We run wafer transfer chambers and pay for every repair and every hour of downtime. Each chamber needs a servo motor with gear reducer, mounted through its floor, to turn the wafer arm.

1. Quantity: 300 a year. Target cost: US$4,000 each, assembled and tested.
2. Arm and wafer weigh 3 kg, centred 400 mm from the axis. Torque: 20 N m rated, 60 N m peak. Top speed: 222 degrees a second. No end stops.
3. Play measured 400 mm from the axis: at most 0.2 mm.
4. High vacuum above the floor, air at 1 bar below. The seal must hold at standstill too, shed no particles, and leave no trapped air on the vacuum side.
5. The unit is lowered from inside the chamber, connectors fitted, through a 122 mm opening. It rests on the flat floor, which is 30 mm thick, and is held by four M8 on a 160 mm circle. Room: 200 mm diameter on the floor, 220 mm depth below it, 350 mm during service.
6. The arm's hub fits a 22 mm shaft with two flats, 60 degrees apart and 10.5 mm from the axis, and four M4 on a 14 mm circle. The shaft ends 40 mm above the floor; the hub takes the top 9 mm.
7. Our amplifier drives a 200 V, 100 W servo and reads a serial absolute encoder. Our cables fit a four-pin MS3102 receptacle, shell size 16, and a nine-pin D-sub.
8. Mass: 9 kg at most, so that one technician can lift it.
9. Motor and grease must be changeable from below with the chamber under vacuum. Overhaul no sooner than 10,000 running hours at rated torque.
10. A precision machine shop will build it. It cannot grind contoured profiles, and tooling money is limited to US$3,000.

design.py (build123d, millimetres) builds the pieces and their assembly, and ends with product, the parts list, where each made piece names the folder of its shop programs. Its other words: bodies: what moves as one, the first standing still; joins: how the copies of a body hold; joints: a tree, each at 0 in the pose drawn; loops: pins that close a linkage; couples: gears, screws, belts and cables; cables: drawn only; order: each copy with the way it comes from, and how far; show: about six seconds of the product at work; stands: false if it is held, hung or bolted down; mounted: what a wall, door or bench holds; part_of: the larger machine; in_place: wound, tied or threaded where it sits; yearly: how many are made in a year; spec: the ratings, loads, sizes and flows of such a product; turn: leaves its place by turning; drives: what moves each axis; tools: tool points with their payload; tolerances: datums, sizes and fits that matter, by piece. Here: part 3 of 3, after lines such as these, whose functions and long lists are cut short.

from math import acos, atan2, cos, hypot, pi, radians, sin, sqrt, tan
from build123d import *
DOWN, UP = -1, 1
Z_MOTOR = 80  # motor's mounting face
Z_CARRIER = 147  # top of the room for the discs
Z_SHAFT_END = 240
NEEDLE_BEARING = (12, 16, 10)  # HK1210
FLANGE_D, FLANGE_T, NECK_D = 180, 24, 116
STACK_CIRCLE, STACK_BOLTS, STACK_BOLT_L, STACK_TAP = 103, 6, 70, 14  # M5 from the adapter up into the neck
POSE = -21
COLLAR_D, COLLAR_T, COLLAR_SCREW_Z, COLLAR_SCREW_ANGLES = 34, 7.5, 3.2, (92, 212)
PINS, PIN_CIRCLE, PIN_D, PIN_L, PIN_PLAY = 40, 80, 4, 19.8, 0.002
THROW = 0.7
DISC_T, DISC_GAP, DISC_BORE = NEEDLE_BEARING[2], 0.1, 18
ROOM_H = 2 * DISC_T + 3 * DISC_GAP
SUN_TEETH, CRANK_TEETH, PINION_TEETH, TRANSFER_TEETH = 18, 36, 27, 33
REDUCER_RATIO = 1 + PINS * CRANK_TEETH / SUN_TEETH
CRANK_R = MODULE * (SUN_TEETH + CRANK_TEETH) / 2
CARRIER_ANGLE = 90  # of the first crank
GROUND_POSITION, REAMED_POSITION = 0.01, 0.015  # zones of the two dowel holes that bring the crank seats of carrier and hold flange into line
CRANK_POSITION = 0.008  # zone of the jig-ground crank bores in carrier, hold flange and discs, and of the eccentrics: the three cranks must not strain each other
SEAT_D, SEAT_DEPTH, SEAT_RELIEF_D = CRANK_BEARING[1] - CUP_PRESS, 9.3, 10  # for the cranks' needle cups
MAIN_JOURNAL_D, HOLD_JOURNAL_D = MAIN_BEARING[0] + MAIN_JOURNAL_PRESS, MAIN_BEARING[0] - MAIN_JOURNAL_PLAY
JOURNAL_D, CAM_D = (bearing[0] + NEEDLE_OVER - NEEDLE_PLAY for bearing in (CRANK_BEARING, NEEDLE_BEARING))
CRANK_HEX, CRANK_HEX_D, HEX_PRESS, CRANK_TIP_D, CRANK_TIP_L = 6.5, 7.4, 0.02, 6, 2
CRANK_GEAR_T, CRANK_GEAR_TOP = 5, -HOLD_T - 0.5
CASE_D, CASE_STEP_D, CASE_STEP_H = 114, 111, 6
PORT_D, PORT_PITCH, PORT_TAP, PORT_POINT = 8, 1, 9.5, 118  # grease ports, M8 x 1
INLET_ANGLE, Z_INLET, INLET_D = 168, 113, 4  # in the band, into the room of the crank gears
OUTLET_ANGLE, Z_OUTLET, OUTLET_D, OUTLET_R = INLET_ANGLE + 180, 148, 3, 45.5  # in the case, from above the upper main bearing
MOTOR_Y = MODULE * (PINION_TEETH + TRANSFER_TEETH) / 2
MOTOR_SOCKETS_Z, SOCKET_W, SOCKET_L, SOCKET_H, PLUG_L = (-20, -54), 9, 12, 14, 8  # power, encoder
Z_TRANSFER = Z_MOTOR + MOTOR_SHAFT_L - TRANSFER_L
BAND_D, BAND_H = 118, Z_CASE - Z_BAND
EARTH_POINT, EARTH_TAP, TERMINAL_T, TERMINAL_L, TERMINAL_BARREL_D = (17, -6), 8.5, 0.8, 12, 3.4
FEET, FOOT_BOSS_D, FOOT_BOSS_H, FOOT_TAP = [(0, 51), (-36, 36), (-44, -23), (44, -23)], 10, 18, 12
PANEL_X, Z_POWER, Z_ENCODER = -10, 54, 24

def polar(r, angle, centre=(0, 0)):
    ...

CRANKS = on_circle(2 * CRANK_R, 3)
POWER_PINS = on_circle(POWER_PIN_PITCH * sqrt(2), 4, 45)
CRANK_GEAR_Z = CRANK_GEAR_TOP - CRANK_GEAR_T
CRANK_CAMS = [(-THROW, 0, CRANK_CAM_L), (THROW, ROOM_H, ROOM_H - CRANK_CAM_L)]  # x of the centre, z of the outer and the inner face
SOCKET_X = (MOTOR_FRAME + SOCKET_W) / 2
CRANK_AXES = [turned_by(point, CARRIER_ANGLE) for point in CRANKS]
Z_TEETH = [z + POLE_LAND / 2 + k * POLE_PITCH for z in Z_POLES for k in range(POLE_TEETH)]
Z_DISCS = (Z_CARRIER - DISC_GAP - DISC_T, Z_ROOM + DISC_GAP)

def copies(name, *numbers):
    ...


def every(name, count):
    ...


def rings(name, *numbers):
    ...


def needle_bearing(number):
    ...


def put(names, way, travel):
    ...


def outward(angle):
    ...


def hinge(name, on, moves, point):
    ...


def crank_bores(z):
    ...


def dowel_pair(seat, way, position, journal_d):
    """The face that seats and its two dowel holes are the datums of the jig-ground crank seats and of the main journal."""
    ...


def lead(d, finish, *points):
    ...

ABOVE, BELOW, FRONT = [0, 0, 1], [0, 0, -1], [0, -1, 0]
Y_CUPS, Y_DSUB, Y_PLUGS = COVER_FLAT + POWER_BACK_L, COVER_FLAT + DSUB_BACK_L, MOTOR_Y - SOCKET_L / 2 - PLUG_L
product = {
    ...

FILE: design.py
    # The gears' set screws and the screws of carrier and shaft take thread locker, the grease plugs and the neck ring's lower face sealant; none of it is listed
    "joins": [
        *[[label, "Reducer case-1", "glue"] for label in every("Label", 2)],
        ["Output oil seal-1", "Neck ring-1", "press"],  # both seals are sold some tenths over the bore, and drawn as fitted
        ["Input oil seal-1", "Seal ring-1", "press"],
        ["Bearing 696 inner-1", "Centre shaft-1", "press"],
        ["Bearing 688 outer-1", "Hold flange-1", "press"],
        ["Flange O-ring-1", "Flange-1", "snap"],  # pushed in past the dovetail's mouth
        ["Shaft bearing inner-2", "Seal sleeve-1", "press"],
        ["Drive pin-1", "Origin ring-1", "press"],
        *[[ring, "Reducer case-1", "press"] for ring in every("Main bearing outer", 2)],
        ["Main bearing inner-1", "Carrier-1", "press"],
        *[[f"Crank cup-{n + k}", plate, "press"] for n in (1, 2, 3) for k, plate in ((0, "Carrier-1"), (3, "Hold flange-1"))],
        *[[f"Crank gear-{n}", f"Crankshaft-{n}", "press"] for n in (1, 2, 3)],
        *[[f"Needle cup-{n + 3 * k}", f"Cycloid disc-{k + 1}", "press"] for n in (1, 2, 3) for k in (0, 1)],
        *[[dowel, "Carrier-1", "press"] for dowel in every("Carrier dowel", 3)],
        *[[f"Gear clip-{n}", f"Crankshaft-{n}", "snap"] for n in (1, 2, 3)],
        *[[plug, "Servo motor-1", "press"] for plug in ("Power plug-1", "Encoder plug-1")],
    ],
    "tolerances": {
        "Carrier": dowel_pair(-ROOM_H, UP, GROUND_POSITION, MAIN_JOURNAL_D),
        "Hold flange": dowel_pair(0, DOWN, REAMED_POSITION, HOLD_JOURNAL_D),
        "Cycloid disc": {"general": "ISO 2768-mK", "datums": [[CRANK_R + NEEDLE_BEARING[0], 0, 0], *[[x, y, DISC_T / 2] for x, y in CRANKS[:2]]], "features": crank_bores(DISC_T / 2)},
        "Crankshaft": {"general": "ISO 2768-mK",  # both journals and a flat of the hexagon place the eccentrics
                       "datums": [*[[0, JOURNAL_D / 2, z] for z in (-SEAT_DEPTH / 2, ROOM_H + SEAT_DEPTH / 2)], [0, (CRANK_HEX + HEX_PRESS) / 2, CRANK_GEAR_Z + CRANK_GEAR_T / 2]],
                       "features": [{"at": [x, CAM_D / 2, (outer + inner) / 2], "position": CRANK_POSITION} for x, outer, inner in CRANK_CAMS]},
    },
    "joints": [
        hinge("turn", "frame", "output", (0, 0, Z_CARRIER)),  # endless: the host sets its limits
        *[hinge(f"crank {n}", "output", f"crank {n}", (*CRANK_AXES[n - 1], Z_CARRIER)) for n in (1, 2, 3)],
        hinge("upper disc", "crank 1", "upper disc", (CRANK_AXES[0][0] + THROW, CRANK_AXES[0][1], Z_DISCS[0] + DISC_T / 2)),
        hinge("lower disc", "crank 1", "lower disc", (CRANK_AXES[0][0] - THROW, CRANK_AXES[0][1], Z_DISCS[1] + DISC_T / 2)),
        hinge("centre shaft", "frame", "centre shaft", (0, 0, Z_TRANSFER)),
        hinge("rotor", "frame", "rotor", (0, MOTOR_Y, Z_MOTOR)),
    ],
    # The third crank carries both discs as the second does; its two loops are left out
    "loops": [{"between": [disc, "crank 2"], "at": [CRANK_AXES[1][0] + throw, CRANK_AXES[1][1], z + DISC_T / 2], "axis": [0, 0, 1]}
              for disc, throw, z in zip(("upper disc", "lower disc"), (THROW, -THROW), Z_DISCS)],
    # The power runs from the rotor by centre shaft, cranks and discs to the output. Each disc meshes with all 40 pins.
    # The couples are listed from the output backward, with one pin for the ring
    "couples": [
        *[{"follows": disc, "drive": "turn", "ratio": PINS, "between": [f"Cycloid disc-{n}", f"Ring pin-{pin}"]}
          for disc, n, pin in (("upper disc", 1, 1), ("lower disc", 2, 1 + PINS // 2))],
        *[{"follows": f"crank {n}", "drive": "turn", "ratio": -PINS, "between": [f"Crank gear-{n}", "Centre shaft-1"]} for n in (1, 2, 3)],
        {"follows": "centre shaft", "drive": "turn", "ratio": REDUCER_RATIO, "between": ["Centre shaft-1", "Crank gear-1"]},
        {"follows": "rotor", "drive": "centre shaft", "ratio": -TRANSFER_TEETH / PINION_TEETH, "between": ["Motor pinion-1", "Transfer gear-1"]},
    ],
    # The motor gives 0.32 N m rated and 0.95 N m peak. Through 99 : 1 at 75 %, with 0.03 for seals and bearings, 20 N m asks 0.30 and 60 N m asks 0.84.
    # Full speed is 3660 rpm of the motor; the rated torque holds for good up to 182 degrees a second. No brake: the axis is vertical.
    # Backlash of a matched set, in arcmin: pins 0.25, needles 0.32, spur gears 0.43; 1.0 in all by the sizes, 0.9 once the gears are hardened. There is no loose joint behind the reducer.
    "drives": [{"joint": "turn", "by": ["Servo motor-1", "Servo rotor-1"], "rated": 20, "peak": 60, "speed": 222, "brake": False}],
    "tools": [{"on": "Output shaft-1", "at": [0, 0, Z_SHAFT_END], "payload_kg": 3}],
    # Motor rail: 200 V three-phase from the host's servo amplifier, 0.9 A rated, 2.8 A peak: receptacle P210, four 0.5 mm2 wires (U, V, W, earth), power plug.
    # Earth: a lead of its own from the receptacle's earth pin to the screw on the bare adapter.
    # Encoder rail: 5 V, 0.15 A and the 3.6 V backup cell from the amplifier, with the serial pair: D-sub P211, shielded cable, encoder plug.
    # There is no brake, fan, fuse or switch in the unit: the amplifier is fused and limits the current. The host's stop button and lid interlock cut it, and with it the motor rail.
    "cables": [
        *[lead(1.5, colour, ((PANEL_X + x, Y_CUPS, Z_POWER + y), (0, 1, 0)), ((6, Y_CUPS + 10 - x / 2, z), (1, 0, 0)), ((SOCKET_X, Y_PLUGS, z), (0, 1, 0)))
          for colour, (x, y), z in zip(("red plastic", "green plastic", "white plastic", "blue plastic"), POWER_PINS,
                                       [Z_MOTOR + MOTOR_SOCKETS_Z[0] + rise for rise in (1.5, 4.5, -1.5, -4.5)])],
        lead(1.8, "green plastic", ((PANEL_X + POWER_PINS[1][0], Y_CUPS, Z_POWER + POWER_PINS[1][1]), (0, 1, 0)), ((PANEL_X - 3, EARTH_POINT[1], Z_POWER + 13), (0, 0, 1)),
             ((EARTH_POINT[0] - TERMINAL_L, EARTH_POINT[1], Z_MOTOR - TERMINAL_BARREL_D / 2), (1, 0, 0))),
        lead(3.5, "grey plastic", ((PANEL_X, Y_DSUB, Z_ENCODER), (0, 1, 0)), (((PANEL_X + SOCKET_X) / 2, (Y_DSUB + Y_PLUGS) / 2, Z_ENCODER + 1), (1, 0, 0)),
             ((SOCKET_X, Y_PLUGS, Z_MOTOR + MOTOR_SOCKETS_Z[1]), (0, 1, 0))),
    ],
    "order": [
        {"put": ["Flange-1"]},
        *[{"group": name, "steps": [{"put": [f"Cycloid disc-{k + 1}"]}, *[put([f"Needle cup-{n + 3 * k}", f"Needles-{n + 3 * k}"], ABOVE, 15) for n in (1, 2, 3)]]}
          for k, name in enumerate(("upper disc", "lower disc"))],
        {"group": "carrier", "steps": [
            {"put": ["Carrier-1"]}, put(rings("Main bearing", 1), BELOW, 35), *[put(needle_bearing(n), BELOW, 35) for n in (1, 2, 3)],
            put(every("Carrier dowel", 2), BELOW, 15), put("Carrier dowel-3", ABOVE, 25)]},
        {"group": "hold flange", "steps": [
            {"put": ["Hold flange-1"]}, *[put(needle_bearing(n), ABOVE, 15) for n in (4, 5, 6)], put(rings("Bearing 688", 1), BELOW, 10), put("Preload shim-1", ABOVE, 15)]},
        {"group": "neck ring", "steps": [{"put": ["Neck ring-1"]}, put("Output oil seal-1", BELOW, 20)]},
        # The reducer is built upside down. Both main bearings are pressed into the case by their outer rings.
        # The pins go in one by one, in view, after the discs, and stand on the upper main bearing.
        {"group": "reducer", "steps": [
            {"put": ["Reducer case-1"]}, put("@carrier", ABOVE, 45),
            put(copies("Crank washer", 1, 2, 3), BELOW, 35), put("@upper disc", BELOW, 35), put(every("Crankshaft", 3), BELOW, 45), put("@lower disc", BELOW, 35),
            put(every("Ring pin", PINS), BELOW, 35), put(copies("Crank washer", 4, 5, 6), BELOW, 25), put(rings("Main bearing", 2), BELOW, 25),
            put("@hold flange", BELOW, 25), put(every("Carrier screw", 6), BELOW, 25), put(every("Crank gear", 3), BELOW, 12),
            *[put(f"Gear clip-{n + 1}", outward(CARRIER_ANGLE + 120 * n), 20) for n in range(3)], put("Case O-ring-1", BELOW, 20),
            put("@neck ring", ABOVE, 20), put("Output shaft-1", ABOVE, 20), put(every("Shaft screw", 6), ABOVE, 30), put("Shaft O-ring-1", ABOVE, 40)]},
        put("@reducer", BELOW, 80),
        {"group": "centre shaft", "steps": [
            {"put": ["Centre shaft-1"]}, put("Key-1", outward(0), 10), put("Transfer gear-1", BELOW, 25), put("Set screw-3", outward(180), 12),
            put(rings("Bearing 696", 1), BELOW, 10)]},
        put("@centre shaft", BELOW, 20),
        put("Motor adapter-1", BELOW, 50),
        put(every("Stack bolt", STACK_BOLTS), BELOW, 110),
        put("Grease plug-3", BELOW, 20),  # in the service pin's hole
        {"group": "seal ring", "steps": [{"put": ["Seal ring-1"]}, put("Input oil seal-1", BELOW, 12), put("Motor O-ring-1", ABOVE, 10)]},
        {"group": "motor", "steps": [
            {"put": ["Servo motor-1", "Servo rotor-1"]}, put("@seal ring", ABOVE, 30), put("Key-2", outward(0), 20),
            put("Motor pinion-1", ABOVE, 20), put("Set screw-4", outward(180), 20)]},
        put("@motor", BELOW, 30),
        put(every("Motor screw", 4), BELOW, 80),
        # Grease is pumped in at the inlet until it comes out at the open outlet; the air under the output seal stays as a cushion. It is changed in the same way.
        *[put(f"Grease plug-{n}", outward(angle), 20) for n, angle in ((1, INLET_ANGLE), (2, OUTLET_ANGLE))],
        # The teeth are dosed while the poles lie open on their magnet. The feedthrough is leak tested on the bench, and goes over the shaft as one cartridge.
        {"group": "lower pole", "steps": [{"put": ["Pole piece-1"]}, put("Pole O-ring-1", BELOW, 8)]},
        {"group": "upper pole", "steps": [{"put": ["Pole piece-2"]}, put("Pole O-ring-2", BELOW, 8)]},
        {"group": "pole set", "steps": [
            {"put": ["@lower pole"]}, put("Seal magnet-1", ABOVE, 10), put("@upper pole", ABOVE, 10), {"put": every("Magnetic fluid", len(Z_TEETH)), "in_place": "poured"}]},
        {"group": "feedthrough", "steps": [
            {"put": ["Seal housing-1"]}, put(rings("Shaft bearing", 2), BELOW, 45), put("Seal sleeve-1", ABOVE, 55),
            put("Bearing spacer-2", BELOW, 35), put("@pole set", BELOW, 35), put("Bearing spacer-1", BELOW, 15), put(rings("Shaft bearing", 1), BELOW, 15),
            put("Wave washer-1", BELOW, 10), put("Bearing retainer-1", BELOW, 10), put(every("Retainer screw", 4), BELOW, 12), put("Housing O-ring-1", BELOW, 35)]},
        put("@feedthrough", ABOVE, 80),
        put(every("Housing screw", 4), ABOVE, 35),
        {"group": "cover", "steps": [
            {"put": ["Cover-1"]}, put("Power receptacle-1", FRONT, 45), put(every("Receptacle screw", 4), FRONT, 40),
            put("Encoder connector-1", FRONT, 45), put(every("Jack post", 2), FRONT, 40)]},
        put("@cover", BELOW, 105),
        put(every("Cover screw", 4), BELOW, 110),
        *[{"put": [plug], "path": [[0, -8, 0], [0, 0, -70]]} for plug in ("Power plug-1", "Encoder plug-1")],
        *[put(name, BELOW, 85) for name in ("Earth terminal-1", "Earth washer-1", "Earth screw-1")],

        {"group": "origin ring", "steps": [{"put": ["Origin ring-1"]}, put("Drive pin-1", ABOVE, 10)]},
        put("@origin ring", ABOVE, 30),
        put([*every("Ring screw", 4), "Ring key screw-1"], ABOVE, 30),
        put("Collar-1", ABOVE, 20),
        *[put(f"Set screw-{n}", outward(angle), 12) for n, angle in zip((1, 2), COLLAR_SCREW_ANGLES)],
        # the encoder's angle at the service pin is read before the bottom plate goes on
        put("Bottom plate-1", BELOW, 10),
        put(every("Plate screw", len(FEET)), BELOW, 15),
        put("Flange O-ring-1", BELOW, 205),
        put("Label-1", FRONT, 20),
        put("Label-2", outward(90), 20),
    ],
    "show": [
        {"move": {"turn": -POSE}, "seconds": 0.8},
        {"move": {"turn": 180 - POSE}, "seconds": 1.6},
        {"move": {"turn": -180 - POSE}, "seconds": 2.6},
        {"move": {"turn": 0}, "seconds": 1.4},
    ],
    # The seals hold one bar of air against the vacuum. The arm's 3 kg stand 400 from the axis. Only grease flows, while it is changed.
    "spec": {
        "size": [FLANGE_D, FLANGE_D, Z_SHAFT_END],
        "grams": 7700,
        "volts": 200,
        "watts": 100,
        "loads": [{"joint": "turn", "newton_metres": 60}, {"in": "Seal housing-1", "bar": 1},
                  {"on": "Output shaft-1", "newtons": 30, "way": [0, 0, -1], "at": [400, 0, Z_SHAFT_END]}],
        "flows": [{"of": "grease", "bar": 0.3, "bore": 2, "in": [*polar(BAND_D / 2 - PORT_TAP - 1, INLET_ANGLE), Z_INLET],
                   "out": [*polar(CASE_D / 2 - PORT_TAP - 1, OUTLET_ANGLE), Z_OUTLET]}],
    },
}
